We want to build a bomb disposal robot for police and army squads: remote-controlled, on tracks, with an arm and gripper that can get into a parked car, take a suspect object out and carry or drag it away. We expect to sell 30 a year. It must weigh no more than 375 kg and be no wider than 685 mm, so that it gets through narrow doors. It runs on 24 V, lifts 20 kg at full reach and tows 3,000 N. Full reach means at least 1.6 m ahead of the tracks and 2.6 m up. The gripper should take things 250 mm across.

It should do 2.5 km/h, climb 35 degree stairs and last two hours of mixed work. It carries three tools and fetches them without anyone walking up to it. The operator needs a view from 1.5 m above the ground, and control from 150 m away even when radio is jammed. Expect rain and mud. One stop button must kill every drive and still hold the robot on a slope. It is charged without taking the battery out; if the battery gives off gas, EN 62485-2 applies. Our accessories hang on two 10 mm pins 88 mm apart and take 24 V and CAN through a four-pole M16 plug.

Aim for a build cost of €100,000 each, with no more than €20,000 for tooling altogether. We're a normal special-machine builder: machining, welding, sheet work, printing, painting, electrical assembly and board design. Foundries, forges, moulders, extruders, gear cutters and the usual drive and bearing suppliers are all within reach.

**Design reasoning**

**What the work asks of it**

Towing sets the track drives. On a 35 degree stair, 375 kg pulls back with 375 × 9.81 × sin 35° = 2,110 N, less than the 3,000 N tow. The tow also needs a grip of 3,000 / 3,680 = 0.82, so the tracks need rubber pads and a dry, firm floor.

The arm is set by 20 kg at full reach. It must also reach back to its own tools, which asks for large swings at every joint.

**Tracks that bridge two stair edges**

With a 180 mm rise, stair edges lie 314 mm apart along the slope. The road wheels span 628 mm, so two edges are always under the flat run. The idler's centre is 257 mm up, above the step that it meets.

Each side has four road wheels. Springing all of them would let the nose dip under a loaded arm; fixing all of them would rock the hull on every stone. The outer two are fixed and the middle two sit on sprung bell cranks with about 26 mm of travel.

The sprocket takes 25 links of 38.1 mm per turn, a pitch radius of 152 mm. Towing needs 3,000 / 2 × 0.152 = 228 N m per side. The bought 900 W gear motors give 150 N m continuously and 300 N m for a short time. At 53 rpm the robot does 3.0 km/h. The hull is 350 mm wide inside and each motor with its brake is 267 mm long even without the gearbox, so two cannot lie across it end to end. Right-angle gearboxes let the motors lie lengthwise.

**An arm that folds past itself**

Linear actuators are cheap, but one working on a lever covers only about 120 degrees before its leverage has halved. The shoulder gets 229 degrees and the elbow 220, so both use rotary drives.

A forearm in line with the upper arm would strike it when folded. It therefore lies to the left, 5 mm clear, and the wrist housing brings the gripper back to the centre plane. A fixed forearm with this reach would measure 1.43 m from elbow to jaw tips, longer than the tracks. A 390 mm telescope cuts that to 1.04 m.

The three tool guides lie on an arc round the turret's axis. One arm pose then serves all three and only the turret angle changes. The turret turns 205 degrees each way. A fixed pin cannot stop more than a full turn, so a loose puck slides through 40 degrees each way in the base and 165 in the skirt.

**One worm stage, four joints**

At full reach the load gives 20 × 9.81 × 2.21 = 434 N m at the shoulder. The arm's own 62 kg, centred about 1.1 m out, adds some 670 N m; both figures are estimates. The joint needs about 1,100 N m and is rated at 1,200.

A worm wheel alone, even one filling the 172 mm shoulder barrel, would see 1,200 / 0.086 = 14 kN at its teeth. I put a bought 51:1 cycloidal reducer behind the worm, and the 88 mm wheel then carries about 530 N before losses.

The same 44-tooth stage serves turret, shoulder, elbow and wrist. That makes 120 identical worms and cartridges a year, which helps the cost aim. Each wheel is clamped between bronze linings and slips on overload. Each stage's motor has a brake.

- **Turret:** 400 N m, enough to swing the loaded arm across a side slope of about 18 degrees. At full reach the robot would tip over first. Even on the level it may tip sideways: at 371 kg, (371 − 62) × 0.33 = 102 kg m hold it down and 20 × 2.06 + 62 × 0.95 = 100 pull it over, all on estimated masses. The controller therefore stops the arm short of this.
- **Shoulder:** the 1.3 N m motor reaches the rating at 1,200 / (51 × 44 × 1.3) = 41 percent efficiency. That worm and reducer together give this, also at starting, isn't shown yet; their makers must confirm it.
- **Elbow:** needs about 470 N m, has 650.
- **Wrist pitch:** needs about 110 N m, has 200.
- **Wrist roll:** 50 N m holds 20 kg up to 255 mm off its axis.
- **Telescope:** lifting 43 kg straight up takes 420 N; the screw gives 2,000. The acetal guides are 137 mm apart; at full stroke, bending presses them with about 2.4 MPa, and the gripper's sideways offset adds some twist.

**Jaws that stay parallel**

Two parallelograms with 180 mm links open the jaws to 300 mm. A self-locking screw pulls the crosshead. For 600 N at each jaw it needs up to 2 × 600 × 180 / 35 = 6.2 kN, near the closed position. Even at a friction of 0.2 the rubber faces hold 240 N, against 196 N for the load.

**Made without moulds or patterns**

Cast towers, liners, arm shells, forearm and wrist parts would need about nine patterns. At roughly €4,000 each that exceeds the tooling budget, so these pieces are machined from 6061, most of them from plate. Their main pockets open to one side, have rounded inside corners and are closed by flat covers or by the neighbouring piece.

The arm's spine is 20 mm of 7075-T6. The strip under the elbow's worm is estimated at 300 MPa when the turret clutch slips, above the yield of 6061.

The hull's shell is welded from laser-cut 5052: 10 mm sides and a bent 5 mm belly. The crank bearings sit in turned bosses that are screwed in afterwards, so welding cannot draw their bores. Wheels and sprocket drums are turned. Camera pods, motor hood and wrist cap are printed in nylon powder, which suits hollow shapes at this volume.

**Power, and a stop that holds**

Four 12.8 V, 55 Ah lithium iron phosphate blocks store 2.82 kWh. With 80 percent usable, from 90 down to 10, that is 1,130 W for two hours. Gel blocks cost a fraction of that but weigh 4 × (17 − 6) = 44 kg more, which would bring the robot to 415 kg. Cost speaks for gel, but the mass limit overrules it. Gel would also need 0.05 × 12 cells × 8 mA/Ah × 110 Ah / 1,000 = 0.53 m³/h of air while charging. Lithium needs none, but the hull keeps its vents, and a fan that is meant to give 8 m³/h, in case a cell fails.

The stop button opens the main contactor and also drops a relay that feeds the track brakes. They close even while the motors feed current back downhill. Full batteries would refuse this current through their protection, so the charger is set to stop at 90 percent. Below freezing they refuse it too, so the robot is kept and charged in the warm. For long work in frost this stays open: the model has no brake resistor to take the current, and whether it needs one must be settled before release.

A tilt sensor on the main board guards against tipping. From it and the arm's encoders the controller works out the balance, with empty jaws and with 20 kg in them, and heeds the worse. Once nine tenths of what holds the robot down are used up, it stops arm and tracks and allows only moves that ease the balance. This limit is to be tested.

**Cables through moving joints**

Power, CAN and video cross the turret in a slip ring and pass the shoulder in an arched conduit. Through elbow and wrist they run as loose thin wires that twist about 110 degrees each way. A rolling loop follows the telescope, and a second slip ring serves the endless roll.

**Assembly and service**

The running gear goes on the painted hull first, then batteries and electronics, front deck and turret. The towers are built up with the upper arm's spine between them and lowered as one unit. Forearm, telescope and gripper follow, then mast, covers and magazine. For a battery change, the plugs are pulled under the deck hatch and the 6 kg blocks come out through the nose.

**Check against the brief**

- **Mass, 375 kg:** not shown yet. The estimate is 371 kg with the lithium batteries, only 1 percent under the limit; it must be firmed up with the suppliers' weights and confirmed by weighing.
- **Width, 685 mm:** met. It is 670 mm over the track pins and 676 over the flat sprocket covers; conical ones would make it 720.
- **24 V:** met.
- **20 kg at full reach:** missed until the reducers are settled. By calculation the shoulder has under 10 percent spare, but the reducers' ratings lie above usual catalogue values. The supplier must confirm them, or larger ones must be worked in, and what they add beyond the barely 4 kg left under the mass limit must come off elsewhere. At 371 kg the rest of the robot must also balance more than (20 × 2.15 + 62 × 1.04) / 309 = 0.35 m behind the front road wheels, or it tips, and more than 0.35 / 0.9 = 0.39 m, or the controller stops the arm short of full reach; where it does balance is to be worked out from the parts' masses before release, and to be tested.
- **Reach:** met, about 1.9 m ahead and 2.94 m up to the grip point.
- **Opening:** met, 300 mm.
- **Towing 3,000 N:** the drives suffice for short pulls, with 228 of 300 N m a side. The grip of 0.82 isn't shown; the pads must be tested for it.
- **Speed:** met, 3.0 km/h.
- **35 degree stairs:** torque suffices for a short time: 2,110 / 2 × 0.152 = 160 N m a side, against 150 continuously and 300 briefly. The arm must be held forward; folded, the robot starts to rock back at about 26 degrees, since the light batteries leave little weight low and forward. The controller stops the tracks at about 24 degrees until the arm points uphill. The balance in that pose is still to be calculated. To be tested.
- **Two hours:** to be tested.
- **Three tools:** three places are provided; fetching is to be tested.
- **View:** met, 1.67 m with the mast up.
- **Jammed radio:** met, 200 m of optical fibre.
- **Rain and mud:** the hull, the turret and the arm's rotary drives are sealed, but the forearm has drain holes, and the jaws' links and screw lie open; to be tested.
- **Stop button:** provided; holding on a slope is to be tested, also with cold batteries.
- **Charging in place:** met, through a 25 A socket at the tail.
- **EN 62485-2:** not called for, since the lithium batteries give off no gas in normal charging. But a damaged or overcharged cell vents gas that burns: the blocks have built-in protection, and the hull keeps its vents and fan. Whether these clear such gas, and the distance from the batteries to anything that can spark, are to be tested.
- **Accessories:** met, with two 10 mm holes 88 mm apart and eight powered M16 sockets.
- **Cost:** not costed. The shared worm stage and absence of casting patterns serve it; lithium batteries add to it. Tooling isn't costed either; both need quotes.

The shoulder conduit bends to a 35 mm radius at the ends of travel and is a wearing part. This stays open: its maker must approve that radius for constant movement, or the loop must be made larger. Other trade-offs remain. The sprung wheels reach their stops at kerbs. With the elbow fully folded, the telescope must be run out or the wrist lowered by 20 degrees to clear the upper arm.

**Reducers still to be settled**

Besides the balance at full reach and the question of a brake resistor, the supplier's word on the reducers holds up the release. Larger ones, should they be needed, aren't in the model that follows.

design.py (build123d, millimetres) builds the pieces and their assembly, and ends with product, the parts list, where each made piece names the folder of its shop programs. Its other words: bodies: what moves as one, the first standing still; joins: how the copies of a body hold; joints: a tree, each at 0 in the pose drawn; stops: copies that meet at the end of a range; loops: pins that close a linkage; couples: gears, screws, belts and cables; followers: pushed along until they touch; rolls: how it runs on the floor; springs: their two ends; cables: drawn only; order: each copy with the way it comes from, and how far; show: about six seconds of the product at work; along: threaded on before the wire is fixed; yearly: how many are made in a year; spec: the ratings, loads, sizes and flows of such a product; drives: what moves each axis; tools: tool points with their payload; harnesses: wires and cables with their ends, holds and runs, cut to length. Part 1 of 7:

FILE: design.py
"""In the hull's frame the nose points to -x and the turret turns about the z axis; STAND turns the whole robot
nose to +y. Plates and housings are drawn in the frame of their link, round pieces about their own z axis."""
from contextlib import contextmanager
from math import acos, asin, atan2, cos, degrees, dist, hypot, pi, radians, sin, sqrt, tan

from build123d import *


ADD, CUT, KEEP = Mode.ADD, Mode.SUBTRACT, Mode.INTERSECT
X, Y, Z = Vector(1, 0, 0), Vector(0, 1, 0), Vector(0, 0, 1)
AXES = {"x": X, "y": Y, "z": Z}
SIDES = {"left": -1, "right": 1}
PITCH = {2.5: 0.45, 3: 0.5, 4: 0.7, 5: 0.8, 6: 1, 8: 1.25, 10: 1.5, 12: 1.75, 16: 2}  # ISO 261, coarse
CLEAR = {2.5: 2.9, 3: 3.4, 4: 4.5, 5: 5.5, 6: 6.6, 8: 9, 10: 11, 12: 13.5}  # ISO 273, medium
CAP_HEAD = {2.5: 4.5, 3: 5.5, 4: 7, 5: 8.5, 6: 10, 8: 13, 10: 16, 12: 18}  # ISO 4762
CAP_KEY = {2.5: 2, 3: 2.5, 4: 3, 5: 4, 6: 5, 8: 6, 10: 8, 12: 10}
LOW_KEY = {3: 2, 4: 2.5, 5: 3, 6: 4, 8: 5, 10: 6}  # ISO 7380 and ISO 10642
BUTTON_HEAD = {3: 5.7, 4: 7.6, 5: 9.5, 6: 10.5, 8: 14, 10: 17.5}
HEXAGON = {4: 7, 5: 8, 6: 10, 8: 13, 10: 16, 12: 18, 16: 24}


# ---------------------------------------------------------------- sketches and features

def polar(r, angle, about=(0, 0)):
    return about[0] + r * cos(radians(angle)), about[1] + r * sin(radians(angle))


def heading(a, b):
    return degrees(atan2(b[1] - a[1], b[0] - a[0]))


def swung(point, angle, about=(0, 0)):
    """A point turned about the origin, then moved to about."""
    return polar(hypot(*point[:2]), heading((0, 0), point) + angle, about) + tuple(point[2:])


def bolt_circle(d, count, start=0, about=(0, 0)):
    return [polar(d / 2, start + 360 * k / count, about) for k in range(count)]


def grid(us, vs):
    return [(u, v) for u in us for v in vs]


def both_sides(half):
    """An outline completed by its mirror image in the first axis."""
    return [*half, *[(u, -v, *r) for u, v, *r in reversed(half) if v]]


def outline(*corners):
    """A closed sketch through corners (u, v), or (u, v, radius) where they are rounded."""
    spans = []
    for before, corner, after in zip(corners[-1:] + corners[:-1], corners, corners[1:] + corners[:1]):
        at = Vector(corner[:2])
        if len(corner) == 2 or not corner[2]:
            spans.append([at])
            continue
        a, b = (Vector(before[:2]) - at).normalized(), (Vector(after[:2]) - at).normalized()
        half, r = acos(a.dot(b)) / 2, corner[2]
        spans.append([at + a * (r / tan(half)), at + (a + b).normalized() * (r / sin(half) - r), at + b * (r / tan(half))])
    return closed(spans)


def closed(spans):
    """A sketch of points and three-point arcs, joined by lines."""
    with BuildSketch() as sketch:
        with BuildLine():
            for span, following in zip(spans, spans[1:] + spans[:1]):
                if len(span) == 3:
                    ThreePointArc(*span)
                if (Vector(span[-1]) - Vector(following[0])).length > 1e-6:
                    Line(span[-1], following[0])
        make_face()
    return sketch.sketch


def wrapped(*circles):
    """The outline of a band round circles (u, v, radius), taken anticlockwise."""
    normal = [heading(a, b) - degrees(acos((a[2] - b[2]) / dist(a[:2], b[:2]))) for a, b in zip(circles, circles[1:] + circles[:1])]
    return closed([[polar(c[2], a + (b - a) % 360 * k / 2, c) for k in range(3)] for c, a, b in zip(circles, normal[-1:] + normal[:-1], normal)])


def rect(u0, u1, v0, v1, r=0):
    return outline((u0, v0, r), (u1, v0, r), (u1, v1, r), (u0, v1, r))


def discs(d, centres=((0, 0),)):
    with BuildSketch() as sketch:
        with Locations(*centres):
            Circle(d / 2)
    return sketch.sketch


def blended(sketch, r):
    """A sketch with its inside corners rounded, as a cutter leaves them."""
    return Sketch() + Face(sketch.face().outer_wire().offset_2d(r).offset_2d(-r))


def hexagon(across_flats, about=(0, 0)):
    return outline(*bolt_circle(across_flats / cos(pi / 6), 6, about=about))


def folded(path, t, r):
    """The section of a bent sheet: one face follows the path, the metal lies to its left. A corner may give its own inner radius."""
    ways = [heading(a, b) for a, b in zip(path, path[1:])]
    face, back = [path[0]], [polar(t, ways[0] + 90, path[0])]
    for corner, a, b in zip(path[1:], ways, ways[1:]):
        turn, inner = (b - a + 180) % 360 - 180, corner[2] if len(corner) > 2 else r
        face.append((*corner[:2], inner + t * (turn > 0)))
        back.append((*polar(t / cos(radians(turn / 2)), a + turn / 2 + 90, corner), inner + t * (turn < 0)))
    return outline(*face, path[-1], polar(t, ways[-1] + 90, path[-1]), *reversed(back))


def involute_gear(module, teeth, backlash, helix=0, addendum=1):
    """The section of a 20 degree involute gear, with a tooth on the first axis."""
    pitch_r = module * teeth / 2 / cos(radians(helix))
    base_r, tip_r, root_r = pitch_r * cos(radians(20)), pitch_r + addendum * module, pitch_r - 1.25 * module

    def half_tooth(r):
        roll = acos(min(base_r / r, 1))
        return degrees(pi / teeth / 2 - backlash / pitch_r / 2 + tan(radians(20)) - radians(20) - tan(roll) + roll)

    foot_r = max(base_r, root_r)
    flank, spans = (foot_r, (foot_r + tip_r) / 2, tip_r), []
    for angle in (360 * k / teeth for k in range(teeth)):
        spans += [[polar(root_r, angle - half_tooth(foot_r))], [polar(r, angle - half_tooth(r)) for r in flank],
                  [polar(r, angle + half_tooth(r)) for r in reversed(flank)], [polar(root_r, angle + half_tooth(foot_r))]]
    return closed(spans)


def spot(axis, point, level):
    """A point of a sketch across an axis: (y, z) across x, (x, z) across y, (x, y) across z."""
    u, v = point[:2]
    return Vector({"x": (level, u, v), "y": (u, level, v), "z": (u, v, level)}[axis])


def facing(at, way, x_dir=None):
    """The place of a round piece whose z axis points that way."""
    way = Vector(way).normalized()
    across = Vector(x_dir) if x_dir else Y if abs(way.X) > 0.99 else X
    return Location(Plane(Vector(at), across - way * across.dot(way), way))


def pad(sketch, axis, a, b, mode=ADD):
    """Extrudes a sketch along an axis from level a to level b."""
    plane = {"x": Plane.YZ.offset(a), "y": Plane.XZ.offset(-a), "z": Plane.XY.offset(a)}[axis]
    extrude(plane * sketch, amount=abs(b - a), dir=AXES[axis] * (1 if b > a else -1), mode=mode)


def pocket(sketch, axis, a, b):
    pad(sketch, axis, a, b, CUT)


def holes(d, centres, axis, a, b):
    pocket(discs(d, centres), axis, a, b)


def tapped(m, centres, axis, mouth, depth):
    """Blind threads from the level mouth, depth counted along the axis; the core hole runs three pitches on."""
    holes(m, centres, axis, mouth, mouth + depth)
    holes(round(m - PITCH[m] + 0.01, 1), centres, axis, mouth, mouth + depth + 3 * PITCH[m] * depth / abs(depth))


def countersunk(m, centres, axis, mouth, depth):
    """Clearance holes with seats for ISO 10642 heads."""
    holes(CLEAR[m], centres, axis, mouth, mouth + depth)
    rim = 1.12 * m
    with Locations(*[facing(spot(axis, c, mouth), AXES[axis] * depth) for c in centres]):
        Cone(rim, m / 2, rim - m / 2, align=(Align.CENTER, Align.CENTER, Align.MIN), mode=CUT)


def counterbored(m, centres, axis, mouth, seat, end):
    """Clearance holes for ISO 4762 screws whose heads bear at the level seat."""
    holes(CLEAR[m], centres, axis, mouth, end)
    holes(CAP_HEAD[m] + 1.5, centres, axis, mouth, seat)


def slant_holes(d, places, depth):
    """Holes that run from each place against its z axis."""
    with Locations(*places):
        Cylinder(d / 2, depth, align=(Align.CENTER, Align.CENTER, Align.MAX), mode=CUT)


def slant_tapped(m, places, depth):
    slant_holes(m, places, depth)
    slant_holes(round(m - PITCH[m] + 0.01, 1), places, depth + 3 * PITCH[m])


def turned(*profile, mode=ADD):
    """Revolves a profile of (diameter, z) or (diameter, z, radius) about z."""
    revolve(Plane.XZ * outline(*[(d / 2, *rest) for d, *rest in profile]), Axis.Z, mode=mode)


def ring(bore, d, length, edge=0):
    """A sleeve, washer or pin on z = 0, its outer edges chamfered."""
    outside = [(d - 2 * edge, 0), (d, edge), (d, length - edge), (d - 2 * edge, length)] if edge else [(d, 0), (d, length)]
    with BuildPart() as sleeve:
        turned((bore, 0), *outside, (bore, length))
    return sleeve.part


# ---------------------------------------------------------------- the parts list and the order of assembly

PIECES, MAKERS, PLACES, BODIES = {}, {}, {}, {"hull": []}
JOINS, JOINTS, COUPLES, DRIVES, STOPS, SPRINGS, LOOPS, FOLLOWERS = [], [], [], [], [], [], [], []
BENCHES = [[]]  # the steps of the product, and of each group that is being built aside
HULL, STAND = Location(), Rot(Z=-90)

AL, AL_SHEET, AL_HARD = "aluminium 6061-T6", "aluminium 5052-H32", "aluminium 7075-T6"
STEEL, C45, ALLOY, STAINLESS, STAINLESS_BAR = "structural steel S355", "steel C45", "alloy steel 42CrMo4", "stainless steel 304", "stainless steel 303"
BRONZE, ACETAL = "phosphor bronze", "acetal (POM)"
GREEN, BLACK, GREY, SILVER, ZINC = "#3d5230 paint", "#1b1c1f paint", "#55585c paint", "#a9abb0 paint", "zinc steel"


def made(name, material, finish, **more):
    """Lists the piece that the function below builds."""
    def listed(maker):
        PIECES[name] = {"folder": maker.__name__.removeprefix("make_"), "material": material, "finish": finish, **more}
        MAKERS[name] = maker
        return maker
    return listed


def bought(name, sold_as, finish=None, grams=None, material=None, **more):
    """Lists the bought part that the function below draws."""
    def listed(maker):
        given = {"finish": finish, "grams": grams, "material": material, **more}
        PIECES[name] = {"bought": sold_as, **{key: value for key, value in given.items() if value}}
        MAKERS[name] = maker
        return maker
    return listed


def threads(m, centres, axis, a, b, male=False, pitch=None):
    return [{"male": male, "d": m, "pitch": pitch or PITCH[m], "from": xyz(spot(axis, c, a)), "to": xyz(spot(axis, c, b))} for c in centres]


def axial_thread(m, a, b, male=True, pitch=None):
    return threads(m, [(0, 0)], "z", a, b, male, pitch)


def xyz(vector):
    return [round(v, 8) + 0 for v in Vector(vector)]


def point(frame, *at):
    return xyz((STAND * frame * Pos(Vector(*at))).position)


def toward(frame, way):
    return xyz(Vector(point(frame, way)) - (STAND * frame).position)


def copy(piece, body, place):
    PLACES.setdefault(piece, []).append(place)
    name = f"{piece}-{len(PLACES[piece])}"
    BODIES.setdefault(body, []).append(name)
    return name


def step(names, way=None, travel=60, **more):
    BENCHES[-1].append({"put": names, **({"from": way, "travel": travel} if way and BENCHES[-1] else {}), **more})


def fit_all(piece, body, places, way=Z, travel=60, join=None, **more):
    """One step that puts copies of a piece; way is the side they come from, in the piece's own frame."""
    names = [copy(piece, body, place) for place in places]
    step(names, way and toward(places[0], way), travel, **more)
    JOINS.extend([name, *join] for name in names if join)
    return names


def fit(piece, body, place, way=Z, travel=60, join=None, **more):
    return fit_all(piece, body, [place], way, travel, join, **more)[0]


def fit_unit(parts, place, way=Z, travel=60):
    """One step that puts a bought unit; parts gives the body of each of its pieces."""
    names = [copy(piece, body, place) for piece, body in parts.items()]
    step(names, toward(place, way), travel)
    return names


@contextmanager
def group(name, frame, way, travel, **more):
    BENCHES.append([])
    yield
    steps = BENCHES.pop()
    BENCHES[-1].append({"group": name, "steps": steps})
    step(["@" + name], way and toward(frame, way), travel, **more)


def joint(name, on, frame, axis=Z, limits=None, kind="hinge", moves=None, **more):
    JOINTS.append({"name": name, "type": kind, "on": on, "moves": moves or name, "at": point(frame, 0, 0, 0), "axis": toward(frame, axis),
                   **({"range": list(limits)} if limits else {}), **more})


def drive(name, by, rated, peak, speed, **more):
    DRIVES.append({"joint": name, "by": by, "rated": rated, "peak": peak, "speed": speed, **more})


def copies(piece):
    shape = MAKERS[piece]()
    return [STAND * place * shape for place in PLACES[piece]]


# ---------------------------------------------------------------- standard parts
# Cap screws from M8 up are class 12.9, zinc flake coated; the rest are A2-70. Screws, studs and plain nuts go in with
# medium thread locker, which also seals the holes that are tapped through the hull.

SCREW_STANDARDS = {"Cap": "ISO4762", "Button": "ISO7380", "Sunk": "ISO10642", "Hex": "ISO4017", "Set": "ISO4026"}
NUT_STANDARDS = {"Nut": ("ISO4032", {5: 4.7, 6: 5.2}), "Lock nut": ("ISO7040", {6: 5.2, 8: 6.8})}


def make_screw(kind, m, length):
    key, shank = LOW_KEY.get(m), [(0, -length), (m - PITCH[m], -length), (m, PITCH[m] / 2 - length)]
    with BuildPart() as screw:
        if kind == "Cap":
            turned(*shank, (m, 0), (CAP_HEAD[m], 0), (CAP_HEAD[m], 0.9 * m), (CAP_HEAD[m] - 0.2 * m, m), (0, m))
            pocket(hexagon(CAP_KEY[m]), "z", 0.45 * m, m)
        elif kind == "Button":
            turned(*shank, (m, 0), (BUTTON_HEAD[m], 0), (BUTTON_HEAD[m], 0.1 * m), (0.8 * BUTTON_HEAD[m], 0.33 * m), (0.85 * m, 0.55 * m), (0, 0.55 * m))
            pocket(hexagon(key), "z", 0.15 * m, m)
        elif kind == "Sunk":
            turned(*shank, (m, -0.62 * m), (2.24 * m, 0), (0, 0))
            pocket(hexagon(key), "z", -0.4 * m, 0)
        elif kind == "Hex":
            turned(*shank, (m, 0), (0, 0))
            pad(hexagon(HEXAGON[m]), "z", 0, {6: 4, 8: 5.3, 10: 6.4, 12: 7.5}[m])
        else:
            turned(*shank, (m, 0), (0, 0))
            pocket(hexagon(m / 2), "z", -0.4 * m, 0)
    return screw.part


def screw(size):
    """Lists a screw such as "Cap M6x16", and gives the name of its piece."""
    kind, thread = size.split()
    m, length = map(float, thread[1:].split("x"))
    bought(f"{kind} screw {thread}", f"{SCREW_STANDARDS[kind]} {thread}", ZINC if kind == "Cap" and m >= 8 else "stainless steel")(lambda: make_screw(kind, m, length))
    return f"{kind} screw {thread}"


def screws(size, body, frame, centres, way, level, reach=15):
    """A step that puts screws from the side way ("+x" to "-z"), their heads bearing at that level."""
    out = AXES[way[1]] * (1 if way[0] == "+" else -1)
    return screws_at(size, body, [frame * facing(spot(way[1], c, level), out) for c in centres], reach)


def screws_at(size, body, places, reach=15):
    return fit_all(screw(size), body, places, travel=float(size.split("x")[-1]) + reach)


def make_nut(m, height, locking):
    with BuildPart() as part:
        pad(hexagon(HEXAGON[m]) - discs(m), "z", 0, height)
        if locking:
            turned((m, height), (0.94 * HEXAGON[m], height), (0.8 * HEXAGON[m], height + 0.3 * m), (m, height + 0.3 * m))
    return part.part


def nut(kind, m):
    standard, heights = NUT_STANDARDS[kind]
    bought(f"{kind} M{m}", f"{standard} M{m}", "stainless steel")(lambda: make_nut(m, heights[m], kind == "Lock nut"))
    return f"{kind} M{m}"


@bought("Large washer", "large washer ISO 7093, 13 x 37 x 3", "stainless steel", material="stainless steel")
def make_large_washer():
    return ring(13, 37, 3)


def fit_shaft_end(body, place, length=20):
    fit("Large washer", body, place)
    screws(f"Hex M12x{length}", body, place, [(0, 0)], "+z", 3)


INSERT_D, INSERT_L = 4, 4


@bought("Insert M3", "INSERT M3x4", "brass")
def make_insert():
    with BuildPart() as insert:
        pad(discs(INSERT_D) - discs(3), "z", -INSERT_L, 0)
    return insert.part


def make_rod(m, length):
    with BuildPart() as part:
        pad(discs(m), "z", -length, 0)
    return part.part


def rod(m, length):
    bought(f"Rod M{m}x{length}", f"ROD M{m}x{length}", "stainless steel")(lambda: make_rod(m, length))
    return f"Rod M{m}x{length}"


def dowel(d, length):
    bought(f"Dowel {d}x{length}", f"ISO2338 {d}x{length}")(lambda: ring(0, d, length, 0.1 * d))
    return f"Dowel {d}x{length}"


def dowels(d, length, body, frame, centres, way, level, into):
    """A step that drives dowels into that copy from the side way, until their ends stand at that level."""
    out = AXES[way[1]] * (1 if way[0] == "+" else -1)
    fit_all(dowel(d, length), body, [frame * facing(spot(way[1], c, level), out) * Pos(Z=-length) for c in centres], travel=length + 5, join=(into, "press"))


def key_shape(width, z0, z1):
    return rect(-width / 2, width / 2, z0, z1, width / 2)


def make_key(width, height, length):
    with BuildPart() as part:
        pad(key_shape(width, 0, length), "x", 0, height)
    return part.part


def key(width, height, length):
    name = f"Key {width}x{height}x{length}"
    bought(name, f"parallel key DIN 6885-{3 if (width, height) == (8, 5) else 1} A {width} x {height} x {length}", "steel", material=C45)(lambda: make_key(width, height, length))
    return name


BEARINGS = {"6204": (20, 47, 14, "BEARING 6204"),  # sealed, 2RS
            "6902": (15, 28, 7, "BEARING 6902"),  # sealed, 2RS
            "7003": (17, 35, 10, "angular contact ball bearing 7003 2RS, 17 x 35 x 10"),
            "7006": (30, 55, 13, "angular contact ball bearing 7006 2RS, 30 x 55 x 13"),
            "6012": (60, 95, 18, "sealed ball bearing 6012 2RS, 60 x 95 x 18"),
            "3200": (10, 30, 14, "double row angular contact ball bearing 3200 2RS, 10 x 30 x 14")}
SHAFT_FIT, HOUSING_FIT = 0.012, -0.02  # bearing seats, m5 and N7


def make_inner_race(bore, d, width):
    edge = min(1, bore / 20)
    with BuildPart() as race:
        turned((bore, edge), (bore + 2 * edge, 0), (d, 0), (d, width), (bore + 2 * edge, width), (bore, width - edge))
    return race.part


def bearing(code, inner_body, outer_body, place, way=Z, travel=60):
    bore, outside, width, sold_as = BEARINGS[code]
    race = bore + 0.32 * (outside - bore)
    bought(f"Bearing {code} inner", sold_as, "steel", material="bearing steel")(lambda: make_inner_race(bore, race, width))
    bought(f"Bearing {code} outer", sold_as, "steel", material="bearing steel")(lambda: ring(race + 0.6, outside, width, 0.3))
    return fit_unit({f"Bearing {code} inner": inner_body, f"Bearing {code} outer": outer_body}, place, way, travel)


# ---------------------------------------------------------------- hull

DECK, DECK_T, GASKET_T, GASKET_FREE = 405, 5, 3, 4.5
RIM = DECK - DECK_T - GASKET_T
NOSE, TAIL, KEEL, DECK_FRONT, NOSE_SEAM, DECK_SEAM = -370, 760, 110, -295, -208, 190
HULL_IN, HULL_OUT, RAIL_OUT, RAIL_LOW, RAIL_END = 175, 185, 215, 355, 752
RAIL_MID = (HULL_OUT + RAIL_OUT) / 2
BELLY_T, BELLY_R, TOW_LOW, TOW_TOP, TAIL_LOW, TAIL_T = 5, 8, 275, 295, 210, 10
BELLY = [(NOSE, TOW_LOW), (NOSE, 215), (-290, KEEL), (700, KEEL), (TAIL, 170), (TAIL, TAIL_LOW)]
KNEE = (DECK_FRONT - 1, RIM)
BROW = (NOSE + 5, RIM + NOSE + 5 - KNEE[0])  # the nose slopes at 45 degrees
NOSE_SEAL, NOSE_SQUEEZE, COVER_T = 8, 2.5, 3
NOSE_EDGE, NOSE_MITRE = [(BROW[0], TOW_TOP + NOSE_SEAL), BROW, KNEE, (DECK_FRONT + 3, RIM)], GASKET_T / cos(pi / 8)
NOSE_COVER = [(BROW[0] - GASKET_T, TOW_TOP + NOSE_SEAL - NOSE_SQUEEZE), polar(NOSE_MITRE, 157.5, BROW), polar(NOSE_MITRE, 112.5, KNEE), (NOSE_SEAM - 0.5, DECK - DECK_T)]
NOSE_SCREWS = [polar(along, 45, BROW) for along in (22, 75)]
CROSS_BAR, CARRIER_BARS, CARRIER_BAR_TOP = 20, (230, 725), 275
DECK_BAR, SEAM_SCREWS = (30, 12), grid([9], (-105, 0, 105))
INNER_SEAM_SCREWS = grid([-SEAM_SCREWS[0][0]], (-120, -40, 40, 120))
BASE_EDGE_SCREWS = [(NOSE_SEAM - x, y) for x, y in INNER_SEAM_SCREWS]
DECK_SCREWS = {"nose": (-255,), "front": (-170, -60, 50, 160), "rear": (215, 345, 470, 600, 725)}
TAIL_EDGE_SCREWS = [(TAIL - TAIL_T / 2 - 1, y) for _, y in SEAM_SCREWS]
SIDE_SEAM, RAIL_SCREWS, CHIN_SCREWS = (-170, 480, 205), grid([-273], (366, 378)), grid((-150, -75, 75, 150), [TOW_LOW - 18])
DECK_SCREW_Y, DECK_HALF = (HULL_IN + HULL_OUT) / 2, HULL_OUT + 3.5
BASE_BOLTS_X, MAGAZINE_BOLTS_X = (-135, -45, 45, 135), (420, 540, 660)
GRIP_POCKET = (-262, -180, 366, 396)

# Running gear, as (x, z) in the side view
WHEEL_D, ROLLER_D, WHEEL_Z = 184, 100, 107
ROAD_WHEELS = [(x, WHEEL_Z) for x in (-234, -30, 190, 394)]
ROLLER, SPROCKET, IDLER_Z = (226, 297), (642, 182), 257
TRACK_Y, CARRIER_Y, CARRIER_T = 278, 205, 15  # the middle of a track, and the face that its axles stand on
BRACKET_BOLTS = grid((-22, 22), (30, 60))
BRACKETS = [(ROAD_WHEELS[0], 0), (ROAD_WHEELS[3], 0), (ROLLER, -90)]
CRANK_AXLE, CRANK_EYE, CRANK_ANCHOR, CRANK_SWING = (95, -54), (60, 101), (194, 25), 15  # from the crank's pivot
CRANK_HALF, CRANK_BOSS, CRANK_STOP_D, PIVOT_BOSS_D, BOSS_BOLTS = 13, 22, 32, 50, bolt_circle(70, 3, 90)
CRANK_PIVOTS = [(x - CRANK_AXLE[0], z - CRANK_AXLE[1]) for x, z in ROAD_WHEELS[1:3]]
CRANK_STOP = swung((85, CRANK_BOSS + CRANK_STOP_D / 2), heading((0, 0), CRANK_AXLE) + CRANK_SWING)  # behind the wheel
GUIDE_AT, GUIDE_L, GUIDE_H, SLIDE_H = (-226, IDLER_Z), 136, 96, 44
GUIDE_BOLTS = grid((-44, -20, 4, 28, 52), (-37, 37))
DRIVE_PILOT, DRIVE_BOLTS = 80, bolt_circle(108, 6)

# On the tail plate, as (y, z)
STOP_BUTTON, TAIL_SOCKETS = (-92, 358), [(-155, 358), (-155, 300), (-105, 300), (-130, 245)]
TAIL_BOX, TAIL_CAMERA, TAIL_GLANDS = (84, 338), (80, 240), [(20, 365), (135, 307)]
TAIL_BOX_SCREWS = [(TAIL_BOX[0] + dy, TAIL_BOX[1] + dz) for dy, dz in ((-27, -45), (27, 45))]
TAIL_CAMERA_SCREWS = [(TAIL_CAMERA[0] + dy, TAIL_CAMERA[1]) for dy in (-34, 34)]
MAST_BRACKET_Z, MAST_BOLT_Y = (250, 365), 140
MAST_BOLTS = [(MAST_BOLT_Y, z + dz) for z in MAST_BRACKET_Z for dz in (-14, 14)]


def shifted(points, by):
    return [(u + by[0], v + by[1]) for u, v in points]


def nose_places(y, lift=0):
    return [facing(spot("y", polar(lift, 135, at), y), (-1, 0, 1)) for at in NOSE_SCREWS]


@made("Hull side", AL_SHEET, GREEN)
def make_hull_side():
    half = (HULL_OUT - HULL_IN) / 2
    with BuildPart() as side:
        pad(outline(*[(*corner, BELLY_R + BELLY_T) for corner in BELLY[1:-1]], (TAIL, RIM), (*KNEE, 2), (*BROW, 2), (BROW[0], TOW_TOP), (NOSE, TOW_TOP)), "y", -half, half)
        holes(DRIVE_PILOT, [SPROCKET], "y", -half, half)
        holes(CLEAR[8], shifted(DRIVE_BOLTS, SPROCKET), "y", -half, half)
        holes(PIVOT_BOSS_D, CRANK_PIVOTS, "y", -half, half)
        for s in SIDES.values():  # on both faces, so that one piece serves both sides
            pocket(rect(*SIDE_SEAM[:2], SIDE_SEAM[2] - 1.75, SIDE_SEAM[2] + 1.75, 1.7), "y", s * half, s * (half - 0.6))
        holes(12, shifted(CRANK_PIVOTS, CRANK_ANCHOR) + shifted(CRANK_PIVOTS, CRANK_STOP), "y", -half, half)
        holes(8, shifted(GUIDE_BOLTS, GUIDE_AT) + [bolt for at in CRANK_PIVOTS for bolt in shifted(BOSS_BOLTS, at)], "y", -half, half)
        holes(8, [swung(bolt, angle, at) for at, angle in BRACKETS for bolt in BRACKET_BOLTS], "y", -half, half)
        tapped(5, grid(sum(DECK_SCREWS.values(), ()), [0]), "z", RIM, -12)
        slant_tapped(5, nose_places(0), 11)
    return side.part


@made("Hull belly", AL_SHEET, GREEN)
def make_hull_belly():
    with BuildPart() as belly:
        pad(folded(BELLY, BELLY_T, BELLY_R), "y", -HULL_IN, HULL_IN)
        holes(CLEAR[5], CHIN_SCREWS, "x", NOSE, NOSE + BELLY_T)
    return belly.part


@made("Tail plate", AL_SHEET, GREEN)
def make_tail_plate():
    with BuildPart() as plate:
        pad(rect(-HULL_IN, HULL_IN, TAIL_LOW, RIM), "x", TAIL - TAIL_T, TAIL)
        holes(22, [STOP_BUTTON], "x", TAIL - TAIL_T, TAIL)
        holes(16, TAIL_SOCKETS, "x", TAIL - TAIL_T, TAIL)
        holes(12, TAIL_GLANDS, "x", TAIL - TAIL_T, TAIL)
        holes(26, [TAIL_BOX, TAIL_CAMERA], "x", TAIL - TAIL_T, TAIL)
        holes(4, TAIL_BOX_SCREWS + TAIL_CAMERA_SCREWS, "x", TAIL - TAIL_T, TAIL)
        holes(8, MAST_BOLTS, "x", TAIL - TAIL_T, TAIL)
        tapped(5, TAIL_EDGE_SCREWS, "z", RIM, -12)
    return plate.part


@made("Tow plate", AL_SHEET, GREEN)
def make_tow_plate():
    with BuildPart() as plate:
        pad(outline(*both_sides([(NOSE + 25, HULL_IN), (NOSE - COVER_T, HULL_IN), (NOSE - COVER_T, 64, 10), (NOSE - 52, 0, 22)])), "z", TOW_LOW, TOW_TOP)
        holes(22, [(NOSE - 18, 0)], "z", TOW_LOW, TOW_TOP)
    return plate.part


MOUNT_Y = (-140, 140)


@made("Cross bar", AL, GREEN, threads=axial_thread(8, 0, -CROSS_BAR, male=False))
def make_cross_bar():
    with BuildPart() as bar:
        pad(rect(-CROSS_BAR / 2, CROSS_BAR / 2, -CROSS_BAR, 0), "y", -HULL_IN, HULL_IN)
        holes(6, grid([0], MOUNT_Y), "z", -CROSS_BAR, 0)
        holes(8, [(0, 0)], "z", -CROSS_BAR, 0)
    return bar.part


@made("Deck bar", AL, GREEN)
def make_deck_bar():  # under the seams of the deck
    with BuildPart() as bar:
        pad(rect(-DECK_BAR[0] / 2, DECK_BAR[0] / 2, -DECK_BAR[1], 0), "y", -HULL_IN, HULL_IN)
        holes(5, SEAM_SCREWS + INNER_SEAM_SCREWS, "z", -DECK_BAR[1], 0)
    return bar.part


# The bearing of a bell crank, from the hull's outer face outward
PIVOT_D, PIVOT_SEAT, BUSH_D, PIVOT_IN, BOSS_OUT, CRANK_IN = 35, 25, 41, -40, 2.7, CARRIER_Y - CARRIER_T - HULL_OUT
BOSS_FACE, BOSS_FLANGE_T = HULL_IN - HULL_OUT, 10


@made("Pivot boss", AL, GREEN)
def make_pivot_boss():
    """It is screwed into the finished hull from inside, on flange sealant, so that no weld draws its bore."""
    spigot, z0 = PIVOT_BOSS_D - 0.1, PIVOT_IN + 1
    with BuildPart() as boss:
        turned((BUSH_D, z0), (53, z0), (55, z0 + 1), (55, BOSS_FACE), (spigot, BOSS_FACE), (spigot, BOSS_OUT - 0.5), (spigot - 1, BOSS_OUT), (BUSH_D + 1, BOSS_OUT), (BUSH_D, BOSS_OUT - 0.5))
        lobes = [circle for at in BOSS_BOLTS for circle in ((*at, 9), (0, 0, 29))]
        pad(wrapped(*lobes) - discs(BUSH_D) - discs(CLEAR[8], BOSS_BOLTS), "z", BOSS_FACE - BOSS_FLANGE_T, BOSS_FACE)
    return boss.part


RAIL_MITRE = 55


def deck_rail(s):
    cut_back = (RAIL_OUT - HULL_OUT) * tan(radians(RAIL_MITRE))
    with BuildPart() as rail:
        pad(outline((DECK_FRONT, s * HULL_OUT), (RAIL_END, s * HULL_OUT), (RAIL_END - cut_back, s * RAIL_OUT), (DECK_FRONT, s * RAIL_OUT)), "z", RAIL_LOW, DECK)
        pocket(rect(DECK_FRONT, RAIL_END, DECK - DECK_T, DECK), "y", s * HULL_OUT, s * (DECK_HALF + 0.5))  # the decks stop on it, which sets the gasket's squeeze
        pocket(rect(*GRIP_POCKET, 6), "y", s * RAIL_OUT, s * (RAIL_OUT - 22))
        tapped(5, RAIL_SCREWS, "y", s * RAIL_OUT, -s * 12)
        tapped(10, grid(BASE_BOLTS_X, [s * RAIL_MID]), "z", DECK, -23)
        tapped(6, grid(MAGAZINE_BOLTS_X, [s * (RAIL_MID + 4)]), "z", DECK, -14)
    return rail.part


@made("Left rail", AL, GREEN)
def make_left_rail():
    return deck_rail(-1)


@made("Right rail", AL, GREEN)
def make_right_rail():
    return deck_rail(1)


def deck_screws(which):
    across = {"nose": [(NOSE_SEAM - x, y) for x, y in SEAM_SCREWS], "front": shifted(INNER_SEAM_SCREWS, (DECK_SEAM, 0)),
              "rear": shifted(SEAM_SCREWS, (DECK_SEAM, 0)) + TAIL_EDGE_SCREWS}
    return grid(DECK_SCREWS[which], (-DECK_SCREW_Y, DECK_SCREW_Y)) + across[which]


HARNESS_BORE, FIBRE_HOLE = 60, (625, -60)
# While it charges, a fan under the inlet blows 8 m3/h past electronics and batteries to the outlets, in case a cell vents gas
VENT_D, AIR_INLET, GAS_OUTLETS, FAN_SCREWS, FAN_T = 40, (640, 110), grid([135], (-122, 122)), [(-25, -25), (25, 25)], 25
HATCH, HATCH_T, HATCH_GASKET_T, HATCH_RIM = (206, 338, -165, 165), 4, 2, 19  # over fuses and contactor
HATCH_SCREWS = grid((HATCH[0] + 9, HATCH[1] - 9), (-153, -51, 51, 153))


def hatch_outline(inset=0):
    return rect(HATCH[0] + inset, HATCH[1] - inset, HATCH[2] + inset, HATCH[3] - inset, 12)


@made("Front deck", AL_SHEET, GREEN)
def make_front_deck():
    with BuildPart() as deck:
        pad(rect(NOSE_SEAM + 0.5, DECK_SEAM - 0.5, -DECK_HALF, DECK_HALF, 2) - discs(HARNESS_BORE) - discs(VENT_D - 4, GAS_OUTLETS), "z", DECK - DECK_T, DECK)
        countersunk(5, deck_screws("front"), "z", DECK, -DECK_T)
        holes(CLEAR[5], BASE_EDGE_SCREWS, "z", DECK - DECK_T, DECK)
    return deck.part


@made("Rear deck", AL_SHEET, GREEN)
def make_rear_deck():
    with BuildPart() as deck:
        pad(rect(DECK_SEAM + 0.5, TAIL + 2, -DECK_HALF, DECK_HALF, 2) - hatch_outline(HATCH_RIM), "z", DECK - DECK_T, DECK)
        for d, centres in ((12, [FIBRE_HOLE]), (VENT_D, [AIR_INLET]), (4, shifted(FAN_SCREWS, AIR_INLET)), (5, HATCH_SCREWS)):
            holes(d, centres, "z", DECK - DECK_T, DECK)
        countersunk(5, deck_screws("rear"), "z", DECK, -DECK_T)
    return deck.part


@made("Deck hatch", AL_SHEET, GREEN)
def make_deck_hatch():
    with BuildPart() as hatch:
        pad(hatch_outline(), "z", 0, HATCH_T)
        countersunk(5, HATCH_SCREWS, "z", HATCH_T, -HATCH_T)
    return hatch.part


@made("Hatch gasket", "foam", "black rubber")
def make_hatch_gasket():  # closed-cell EPDM, squeezed by a third
    with BuildPart() as gasket:
        pad(hatch_outline(1) - hatch_outline(HATCH_RIM) - discs(CLEAR[5], HATCH_SCREWS), "z", DECK, DECK + 1.5 * HATCH_GASKET_T)
    return gasket.part


@made("Deck gasket", "foam", "black rubber")
def make_deck_gasket():  # closed-cell EPDM, squeezed by a third
    half = DECK_BAR[0] / 2
    with BuildPart() as gasket:
        pad(rect(NOSE_EDGE[-1][0], TAIL, 0.5 - HULL_OUT, HULL_OUT - 0.5), "z", RIM, RIM + GASKET_FREE)
        for x0, x1 in ((NOSE, NOSE_SEAM - half), (NOSE_SEAM + half, DECK_SEAM - half), (DECK_SEAM + half, TAIL - TAIL_T - 2)):
            pocket(rect(x0, x1, -HULL_IN, HULL_IN, 5), "z", RIM, DECK)
        holes(CLEAR[5], [at for which in DECK_SCREWS for at in deck_screws(which)] + BASE_EDGE_SCREWS, "z", RIM, DECK)
    return gasket.part


@made("Nose gasket", "foam", "black rubber")
def make_nose_gasket():  # it carries the deck's gasket on down the nose
    with BuildPart() as gasket:
        pad(folded(NOSE_EDGE, GASKET_FREE, 2), "y", -5, 5)
        slant_holes(CLEAR[5], nose_places(0, GASKET_FREE), GASKET_FREE)
    return gasket.part


@bought("Vent plug", "splash-proof vent plug M40 x 1.5 with flame-arresting filter, 8 cm2", "black plastic", 18, "PA6", threads=axial_thread(VENT_D, 0, -8, pitch=1.5))
def make_vent_plug():
    with BuildPart() as vent:
        turned((32, -8), (VENT_D, -8), (VENT_D, 0), (48, 0), (48, 13, 2), (0, 13), (0, 11), (32, 11))
        with Locations((0, 0, 7)), PolarLocations(20, 8):
            Box(12, 11, 8, mode=CUT)
    return vent.part


@made("Nose seal", "foam", "black rubber")
def make_nose_seal():  # closed-cell EPDM
    with BuildPart() as strip:
        pad(rect(0, NOSE_SEAL, -HULL_OUT, HULL_OUT), "z", 0, NOSE_SEAL)
    return strip.part


@made("Nose cover", AL_SHEET, GREEN)
def make_nose_cover():
    """The batteries come out through it."""
    with BuildPart() as cover:
        pad(folded(NOSE_COVER, DECK_T, DECK_T), "y", -DECK_HALF, DECK_HALF)
        slant_holes(CLEAR[5], [place for s in SIDES.values() for place in nose_places(s * DECK_SCREW_Y, GASKET_T + DECK_T)], DECK_T)
        countersunk(5, deck_screws("nose"), "z", DECK, -DECK_T)
    return cover.part


# Four 12.8 V 55 Ah front-terminal blocks stand across the hull between two guides
BATTERY, BATTERY_GAP, BATTERY_FRONT, MAT_T, CLAMP_T, CLAMP_PAD_T = (106, 277, 210), 4, -280, 3, 8, 4
BATTERIES_X = [BATTERY_FRONT + BATTERY[0] / 2 + k * (BATTERY[0] + BATTERY_GAP) for k in range(4)]
BATTERY_Z = KEEL + BELLY_T + MAT_T
BATTERY_TOP, CHOCK_X = BATTERY_Z + BATTERY[2], BATTERIES_X[-1] + BATTERY[0] / 2 + BATTERY_GAP + CROSS_BAR / 2
BATTERY_GUIDE_Y, CLAMP_FRONT = BATTERY[1] / 2 + 3.2 + DECK_BAR[0] / 2, -266
# A cross bar backs the row at half its height; in front, a second one stops its foot and the clamp its top
CHOCK_TOP, TOE_X, TOE_TOP = BATTERY_Z + (BATTERY[2] + CROSS_BAR) / 2, BATTERY_FRONT - CROSS_BAR / 2, BATTERY_Z + 36
CLAMP_Z, CLAMP_SCREWS, CLAMP_ROD_L = BATTERY_TOP + CLAMP_PAD_T, grid([CLAMP_FRONT], (-BATTERY_GUIDE_Y, BATTERY_GUIDE_Y)), 140


@made("Battery guide", AL, GREEN)
def make_battery_guide():
    with BuildPart() as guide:
        pad(rect(-DECK_BAR[0] / 2, DECK_BAR[0] / 2, 0, DECK_BAR[1]), "x", BATTERY_FRONT, CHOCK_X - CROSS_BAR)
    return guide.part


@made("Clamp lug", AL, GREEN, threads=axial_thread(8, 0, -DECK_BAR[1], male=False))
def make_clamp_lug():  # it ties the battery clamp to the hull's side
    root = HULL_IN - BATTERY_GUIDE_Y
    with BuildPart() as lug:
        pad(rect(-DECK_BAR[0] / 2, DECK_BAR[0] / 2, -DECK_BAR[1], 0), "y", root - DECK_BAR[0], root)
        holes(8, [(0, 0)], "z", -DECK_BAR[1], 0)
    return lug.part


def outward(s, at, y, angle=0):
    """A place on one side of the hull with z outward, and x turned up from the rear by angle."""
    return facing(spot("y", at, s * y), Y * s, spot("y", polar(1, angle), 0))


belly = fit("Hull belly", "hull", HULL)
fit_all("Battery guide", "hull", [Pos(0, s * BATTERY_GUIDE_Y, KEEL + BELLY_T) for s in SIDES.values()], join=(belly, "weld"))  # TIG seams
hull_sides = {s: fit("Hull side", "hull", Pos(Y=s * DECK_SCREW_Y), Y * s, join=(belly, "weld")) for s in SIDES.values()}
spanning = [fit("Cross bar", "hull", Pos(CHOCK_X, 0, CHOCK_TOP), travel=320),
            *fit_all("Cross bar", "hull", [Pos(x, 0, CARRIER_BAR_TOP) for x in CARRIER_BARS], travel=200),
            fit("Cross bar", "hull", Pos(TOE_X, 0, TOE_TOP), travel=320),
            *fit_all("Deck bar", "hull", [Pos(NOSE_SEAM, 0, RIM) * Rot(Z=180), Pos(DECK_SEAM, 0, RIM)]),
            fit("Tow plate", "hull", HULL, -X), fit("Tail plate", "hull", HULL, X)]
JOINS += [[name, side, "weld"] for name in spanning for side in hull_sides.values()]
JOINS += [[name, belly, "weld"] for name in spanning[-2:]]
for side, s in SIDES.items():
    fit("Clamp lug", "hull", facing((CLAMP_FRONT, s * BATTERY_GUIDE_Y, CLAMP_Z), Z, X * s), travel=100, join=(hull_sides[s], "weld"))
    fit(f"{side.title()} rail", "hull", HULL, Y * s, join=(hull_sides[s], "weld"))
for way, s in (("-y", -1), ("+y", 1)):
    screws("Button M5x10", "hull", HULL, RAIL_SCREWS, way, s * RAIL_OUT)  # they blank the threads for an accessory
screws("Button M5x12", "hull", HULL, CHIN_SCREWS, "-x", NOSE)
fit_all(nut("Nut", 5), "hull", [facing(spot("x", at, NOSE + BELLY_T), X) for at in CHIN_SCREWS], None, path=[toward(HULL, 40 * X), [0, 0, 160]])


# ---------------------------------------------------------------- tracks

LINK_PITCH, LINK_W, LINK_T, PIN_D, KNUCKLE_R = 38.1, 100, 2, 6, 3.1
RUNWAY, PIN_L = KNUCKLE_R + LINK_T, 114  # the wheels run on the links' backs, so far inside the pins
PAD_H, PAD_FOOT, PAD_TOP = WHEEL_Z - WHEEL_D / 2 - LINK_T, 24, 14
WHEEL_GAP = 60  # between the two discs of a wheel
LIP_H, LIP_T = 7, 1.5  # the dovetail that holds a pad
LINK_NOTCH, HORN_AT, HORN_W, HORN_H = 5, 7, WHEEL_GAP - 2, 25
SPROCKET_LINKS = 25
SPROCKET_R = LINK_PITCH / 2 / sin(pi / SPROCKET_LINKS)


def next_pin(pin, wheels, sense):
    """The next pin of a taut track that runs anticlockwise (sense 1) round wheels (x, z, radius); those passed are dropped."""
    while True:
        ways = [heading(pin, w) - sense * degrees(asin(min(1, w[2] / dist(pin, w[:2])))) for w in wheels[:2]]
        if len(ways) == 1 or not 0 < sense * (ways[0] - ways[1]) % 360 < 90:
            return polar(LINK_PITCH, ways[0], pin)
        wheels.pop(0)


def track_halves(idler_x):
    """The pins from under the first road wheel to the top run: round the sprocket, and round the idler."""
    road_r, top = WHEEL_D / 2 + RUNWAY, (*ROLLER, ROLLER_D / 2 + RUNWAY)
    idler, start = (idler_x, IDLER_Z, road_r), (ROAD_WHEELS[0][0] + LINK_PITCH / 2, WHEEL_Z - road_r)
    rear, front = [start], [start]
    wheels = [(*ROAD_WHEELS[3], road_r), (*SPROCKET, SPROCKET_R * cos(pi / SPROCKET_LINKS)), top, idler]
    for _ in range(50):
        pin, reach = next_pin(rear[-1], wheels, 1), dist(rear[-1], SPROCKET)
        if wheels[0][:2] == SPROCKET and dist(pin, SPROCKET) < SPROCKET_R + 0.01:  # it drops into a notch
            pin = polar(SPROCKET_R, heading(SPROCKET, rear[-1]) + degrees(acos((reach**2 + SPROCKET_R**2 - LINK_PITCH**2) / (2 * reach * SPROCKET_R))), SPROCKET)
        rear.append(pin)
    wheels = [(*ROAD_WHEELS[0], road_r), idler, (*rear[-1], 0)]
    for _ in range(TRACK_LINKS - len(rear)):
        front.append(next_pin(front[-1], wheels, -1))
    return rear, front


def tensioned(low=-400, high=-368):
    """Where the idler stands when the track is taut."""
    for _ in range(30):
        rear, front = track_halves((low + high) / 2)
        short = front[-1][0] < rear[-1][0] and dist(rear[-1], front[-1]) > LINK_PITCH
        low, high = ((low + high) / 2, high) if short else (low, (low + high) / 2)
    return low


TRACK_LINKS = 76
IDLER = (tensioned(), IDLER_Z)
rear_run, front_run = track_halves(IDLER[0])
TRACK_PINS = rear_run + front_run[:0:-1]
TRACK_SPANS = list(zip(TRACK_PINS, TRACK_PINS[1:] + TRACK_PINS[:1]))


@bought("Track chain", "endless hinged steel slat chain, pitch 38.1, 76 links 100 wide with bare dovetail seats for pads and guide horns 58 wide, drive-out pins 6 x 114", "#8b8880 paint", material=C45)
def make_track_chain():  # the links hinge and run round; here they are one solid that stays with the hull
    mouth = (PAD_FOOT - (PAD_FOOT - PAD_TOP) * LIP_H / PAD_H) / 2
    lip = [(KNUCKLE_R, PAD_FOOT / 2 + LIP_T), (KNUCKLE_R - LIP_H, mouth + LIP_T), (KNUCKLE_R - LIP_H, mouth), (KNUCKLE_R, PAD_FOOT / 2)]
    seat = [[(LINK_PITCH / 2 - along, level)] for level, along in both_sides(lip)]
    slat = closed([[polar(RUNWAY, angle) for angle in (90, 210, 330)], [(LINK_NOTCH, KNUCKLE_R)], *seat, [(LINK_PITCH - 2, KNUCKLE_R)], [(LINK_PITCH - 2, RUNWAY)]])
    with BuildPart() as horn:  # its tapered tip leads it in between the discs
        pad(outline(*[(y, z) for z, y in both_sides([(KNUCKLE_R + 1, HORN_W / 2), (HORN_H - 10, HORN_W / 2), (HORN_H, HORN_W / 2 - 5)])]), "x", HORN_AT, HORN_AT + LINK_T)
    links = [Pos(a) * Rot(Z=heading(a, b)) for a, b in TRACK_SPANS]
    with BuildPart() as chain:
        pad(Sketch() + [link * slat for link in links], "y", -LINK_W / 2, LINK_W / 2)
        with Locations(*[Pos(spot("y", a, 0)) * Rot(Y=-heading(a, b)) for a, b in TRACK_SPANS]):
            add(horn.part)
        pad(discs(PIN_D, TRACK_PINS), "y", -PIN_L / 2, PIN_L / 2)
    return chain.part


PAD_SECTION = [(-PAD_FOOT / 2, 0), (-PAD_TOP / 2, -PAD_H), (PAD_TOP / 2, -PAD_H), (PAD_FOOT / 2, 0)]


@made("Track pad", "rubber NR", "#4a4845 rubber")
def make_track_pad():
    """The link's lips hold it down and take the pull, 2.8 MPa at 1974 N; the bond only keeps it from creeping out sideways."""
    with BuildPart() as tread:
        pad(outline(*PAD_SECTION), "y", -LINK_W / 2, LINK_W / 2)
    return tread.part


# ---------------------------------------------------------------- wheels and suspension

WHEEL_MID, DISC_IN, DISC_OUT, HUB_D = TRACK_Y - CARRIER_Y, WHEEL_GAP / 2, 52, 92  # along an axle: the middle from the face that it stands on, the discs from the middle
WHEEL_SEAT, AXLE_D, SEAT_GAP, BEARING_W, CAP_T = 47 + HOUSING_FIT, 20, 56, 14, 4  # 6204
INNER_SEAT = WHEEL_MID - DISC_OUT + 4
OUTER_SEAT = INNER_SEAT + BEARING_W + SEAT_GAP


def twin_wheel(d, waist, cap_d):
    z0, z1, z2, z3 = (WHEEL_MID + v for v in (-DISC_OUT, -DISC_IN, DISC_IN, DISC_OUT))
    recess = [(cap_d, z3), (cap_d, z3 - CAP_T), (WHEEL_SEAT + 1, z3 - CAP_T), (WHEEL_SEAT, z3 - CAP_T - 0.5)] if cap_d else [(WHEEL_SEAT + 1, z3), (WHEEL_SEAT, z3 - 0.5)]
    with BuildPart() as wheel:
        turned((WHEEL_SEAT, z0 + 0.5), (WHEEL_SEAT + 1, z0), (d - 3, z0), (d, z0 + 1.5), (d, z1), (waist, z1), (waist, z2), (d, z2), (d, z3 - 1.5), (d - 3, z3),
               *recess, (WHEEL_SEAT, OUTER_SEAT), (34, OUTER_SEAT), (34, OUTER_SEAT - SEAT_GAP), (WHEEL_SEAT, OUTER_SEAT - SEAT_GAP))
    return wheel.part


@made("Wheel", AL, SILVER)
def make_wheel():
    return twin_wheel(WHEEL_D, 60, HUB_D + 2)


@made("Return roller", AL, SILVER)
def make_return_roller():
    return twin_wheel(ROLLER_D, 55, 0)


CAP_SPIGOT = WHEEL_SEAT + 0.08  # pressed into the bearing seat

@made("Wheel cap", AL, "#4b4f57 paint")
def make_wheel_cap():
    """A hook gets behind its rim."""
    with BuildPart() as cap:
        turned((0, 0), (HUB_D - 1, 0), (HUB_D, -0.5), (HUB_D, -2), (HUB_D - 8, -2), (HUB_D - 8, -CAP_T), (CAP_SPIGOT, -CAP_T), (CAP_SPIGOT, -13), (CAP_SPIGOT - 1, -14), (39, -14), (39, -CAP_T), (0, -CAP_T))
    return cap.part


@made("Roller cap", AL, "#4b4f57 paint")
def make_roller_cap():
    with BuildPart() as cap:
        turned((0, 0), (CAP_SPIGOT - 1, 0), (CAP_SPIGOT, -0.5), (CAP_SPIGOT, -13), (CAP_SPIGOT - 1, -14), (39, -14), (39, -CAP_T), (0, -CAP_T))
    return cap.part


AXLE_NUT, COLLAR_D, COLLAR_L = OUTER_SEAT + BEARING_W, 34, 18


def threaded_end(m, shoulder, tip, pitch=None):
    """The profile of a thread from the relief at its shoulder to its chamfered tip."""
    pitch, way = pitch or PITCH[m], 1 if tip > shoulder else -1
    root, start = m - 1.5 * pitch, shoulder + way * 1.5 * pitch
    return [(root, shoulder), (root, start), (m, start), (m, tip - way * 0.75 * pitch), (root, tip)]


def end_thread(m, shoulder, tip, pitch=None):
    return axial_thread(m, shoulder + (1.5 if tip > shoulder else -1.5) * (pitch or PITCH[m]), tip, pitch=pitch)


@made("Axle", ALLOY, ZINC, threads=end_thread(16, 0, -CARRIER_T) + end_thread(AXLE_D, AXLE_NUT - 2, AXLE_NUT + 11, 1))
def make_axle():
    with BuildPart() as axle:
        turned((0, -CARRIER_T), *threaded_end(16, 0, -CARRIER_T)[::-1], (COLLAR_D, 0), (COLLAR_D, COLLAR_L), (28, COLLAR_L + 3), (28, INNER_SEAT), (AXLE_D, INNER_SEAT, 1),
               (AXLE_D, AXLE_NUT - 2), *threaded_end(AXLE_D, AXLE_NUT - 2, AXLE_NUT + 11, 1), (0, AXLE_NUT + 11))
        holes(7, [(0, COLLAR_L / 2)], "x", -COLLAR_D / 2, COLLAR_D / 2)  # for a tommy bar
    return axle.part


@bought("Axle nut", "self-locking slotted bearing nut GUK M20 x 1, 32 x 9.6", ZINC, material="steel", threads=axial_thread(AXLE_D, 0, 9.6, False, 1))
def make_axle_nut():  # its face of 27 bears on the whole inner ring
    with BuildPart() as lock_nut:
        turned((AXLE_D, 0), (27, 0), (32, 1.5), (32, 6.6), (28, 6.6), (28, 9.6, 1.5), (AXLE_D, 9.6))
        with PolarLocations(16, 4):
            Box(3.8, 4, 20, mode=CUT)
    return lock_nut.part


@made("Bearing spacer", STAINLESS_BAR, "stainless steel")
def make_bearing_spacer():
    return ring(AXLE_D + 0.5, 26, SEAT_GAP, 0.3)


@made("Axle bracket", AL, GREEN, threads=axial_thread(16, 0, HULL_OUT - CARRIER_Y, male=False))
def make_axle_bracket():
    with BuildPart() as bracket:
        pad(wrapped((0, 0, 22), (*BRACKET_BOLTS[2], 13), (*BRACKET_BOLTS[3], 13), (*BRACKET_BOLTS[1], 13), (*BRACKET_BOLTS[0], 13)) - discs(16), "z", HULL_OUT - CARRIER_Y, 0)
        counterbored(8, BRACKET_BOLTS, "z", 0, -10, HULL_OUT - CARRIER_Y)
    return bracket.part


CRANK_Y, EYE_Y, SPRING_Y, SPRING_D, POST_D, POST_NECK = CARRIER_Y - CARRIER_T / 2, CARRIER_Y - 7, 211, 25, 13, 8
STAND_OFF, PIVOT_GROOVE = CARRIER_Y - HULL_OUT, (31, -5.6, -2.4)


def bell_crank(s):
    with BuildPart() as crank:
        for arm in (wrapped((0, 0, CRANK_BOSS), (*CRANK_AXLE, CRANK_BOSS)), wrapped((0, 0, CRANK_HALF), (*CRANK_EYE, CRANK_HALF))):
            pad(arm, "y", -CARRIER_T / 2, CARRIER_T / 2)
        holes(56, [CRANK_EYE], "y", s * (EYE_Y - CRANK_Y), s * CARRIER_T)  # room for the spring
        for d, at in ((PIVOT_SEAT, (0, 0)), (16, CRANK_AXLE), (8, CRANK_EYE)):
            holes(d, [at], "y", -CARRIER_T, CARRIER_T)
    return crank.part


def crank_threads(s):
    return threads(16, [CRANK_AXLE], "y", -CARRIER_T / 2, CARRIER_T / 2) + threads(8, [CRANK_EYE], "y", -s * CARRIER_T / 2, s * (EYE_Y - CRANK_Y))


@made("Left bell crank", STEEL, "#77766c paint", threads=crank_threads(-1))
def make_left_bell_crank():
    return bell_crank(-1)


@made("Right bell crank", STEEL, "#77766c paint", threads=crank_threads(1))
def make_right_bell_crank():
    return bell_crank(1)


@made("Crank bush", BRONZE, "bronze")
def make_crank_bush():  # 44 long: 19 MPa when the wheel bears half the robot on the edge of a step
    z0, z1 = PIVOT_IN + 0.15, CRANK_IN - 0.15
    with BuildPart() as bush:
        turned((PIVOT_D, z0 + 1.5), (PIVOT_D + 1.2, z0), (BUSH_D - 0.6, z0), (BUSH_D + 0.06, z0 + 1), (BUSH_D + 0.06, BOSS_OUT), (48, BOSS_OUT), (48, z1), (PIVOT_D, z1))
    return bush.part


@made("Crank pivot", ALLOY, "blackened steel")
def make_crank_pivot():
    """The crank is clamped on its shoulder, and it turns in the greased bush: 0.1 of play, of which the bush's press fit takes 0.03."""
    journal, (floor, z0, z1), tip = PIVOT_D - 0.1, PIVOT_GROOVE, STAND_OFF - 0.5
    with BuildPart() as pivot:
        turned((0, PIVOT_IN - 3), (44, PIVOT_IN - 3), (44, PIVOT_IN), (journal, PIVOT_IN), (journal, z0), (floor, z0), (floor, z1), (journal, z1), (journal, CRANK_IN),
               (PIVOT_SEAT - 0.02, CRANK_IN), (PIVOT_SEAT - 0.02, tip - 0.5), (PIVOT_SEAT - 1, tip), (0, tip))
        tapped(12, [(0, 0)], "z", tip, -20)
    return pivot.part


@bought("Pivot seal", "O-ring 31 x 2.5", "black rubber", material="rubber NBR", flexible=True)
def make_pivot_seal():
    with BuildPart() as seal:
        Torus((PIVOT_GROOVE[0] + 2.5) / 2, 2.5 / 2)
    return seal.part


def post_head(height):
    """The profile of the neck that a spring's hook lies in."""
    return [(POST_D, height - 2), (POST_NECK, height - 2), (POST_NECK, height + 2.4), (POST_D, height + 2.4), (POST_D, height + 5), (POST_D - 2, height + 6), (0, height + 6)]


POST_FLATS = (3, 12)


@made("Long post", ALLOY, ZINC, threads=end_thread(12, 0, -12))
def make_long_post():
    """The spring bends it with 15 N m; 4.5 kN of its 10 kN preload keep the collar seated."""
    with BuildPart() as post:
        turned((0, -12), *threaded_end(12, 0, -12)[::-1], (20, 0), (20, POST_FLATS[1]), (POST_D, POST_FLATS[1], 1), *post_head(SPRING_Y - HULL_OUT))
        pocket(discs(24) - rect(-15, 15, -8, 8), "z", *POST_FLATS)  # for a spanner
    return post.part


@made("Short post", ALLOY, ZINC, threads=end_thread(8, 0, -10))
def make_short_post():
    with BuildPart() as post:
        turned((0, -10), *threaded_end(8, 0, -10)[::-1], (POST_D, 0), *post_head(SPRING_Y - EYE_Y))
        holes(3.5, [(0, SPRING_Y - EYE_Y - 6)], "x", -7, 7)
    return post.part


STOP_BARREL, STOP_FOOT, STOP_L = 20, 4, 22


@made("Stop sleeve", STAINLESS_BAR, "stainless steel")
def make_stop_sleeve():
    """A wheel that bears half the robot at 2 g bends it with 47 N m; 10 kN of its screw's 18 keep the foot seated."""
    with BuildPart() as sleeve:
        turned((12.5, 0), (CRANK_STOP_D, 0), (CRANK_STOP_D, STOP_FOOT), (STOP_BARREL, STOP_FOOT), (STOP_BARREL, STOP_L - 0.5), (STOP_BARREL - 1, STOP_L), (12.5, STOP_L))
    return sleeve.part


@bought("Stop buffer", "polyurethane buffer ring 32 x 17 for a 20 mm pin, 90 Shore A", "black rubber", 10, "TPU")
def make_stop_buffer():  # stretched onto its sleeve
    return ring(STOP_BARREL - 0.3, CRANK_STOP_D, STOP_L - STOP_FOOT - 1, 1)


SPRING_WIRE, SPRING_COILS, SPRING_STRETCH = 4, 27, 26  # 10.4 N/mm: 270 N, which is 335 N at the wheel; on the stop 590 N and 1200 MPa in the hooks
SPRING_L = round(dist(CRANK_EYE, CRANK_ANCHOR) - POST_D, 2)  # between the posts; inside its hooks it is 21 longer


@made("Wheel spring", "spring steel", ZINC)
def make_wheel_spring():  # its hooks lie in the necks of the two posts; drawn as a tube
    return ring(SPRING_D - 2 * SPRING_WIRE, SPRING_D, SPRING_L)


PIECES["Hull side"]["threads"] = threads(12, shifted(CRANK_PIVOTS, CRANK_ANCHOR), "y", -5, 5)

# The tensioner, in a frame on the axle face with z outward
SLIDE_FRONT, SLIDE_REAR, HEAD_T, GUIDE_COVER_T, TENSION_ROD_L = -45, 215, 10, 6, 175
BUFFER_FREE, BUFFER_L, BUFFER_WASHER_T = 40, 36, 4  # the nuts of each rod hold its buffer squeezed by a tenth
TENSION_RODS, HEAD_SCREWS = grid((-37, 37), [-CARRIER_T / 2]), grid((-12, 12), [-CARRIER_T / 2])


@made("Tensioner guide", AL, GREY)
def make_tensioner_guide():
    with BuildPart() as guide:
        pad(rect(-GUIDE_L / 2, GUIDE_L / 2, -GUIDE_H / 2, GUIDE_H / 2, 3), "z", -STAND_OFF, 0)
        pocket(rect(-GUIDE_L, GUIDE_L, -SLIDE_H / 2 - 0.2, SLIDE_H / 2 + 0.2), "z", -CARRIER_T - 0.2, 0)
        holes(CLEAR[8], GUIDE_BOLTS, "z", -STAND_OFF, 0)
        tapped(8, TENSION_RODS, "x", -GUIDE_L / 2, 12)
    return guide.part


@made("Tensioner cover", STAINLESS, "#6d7074 paint")
def make_tensioner_cover():
    with BuildPart() as cover:
        pad(rect(-GUIDE_L / 2, GUIDE_L / 2, -GUIDE_H / 2, GUIDE_H / 2, 3) - discs(CLEAR[8], GUIDE_BOLTS), "z", 0, GUIDE_COVER_T)
    return cover.part
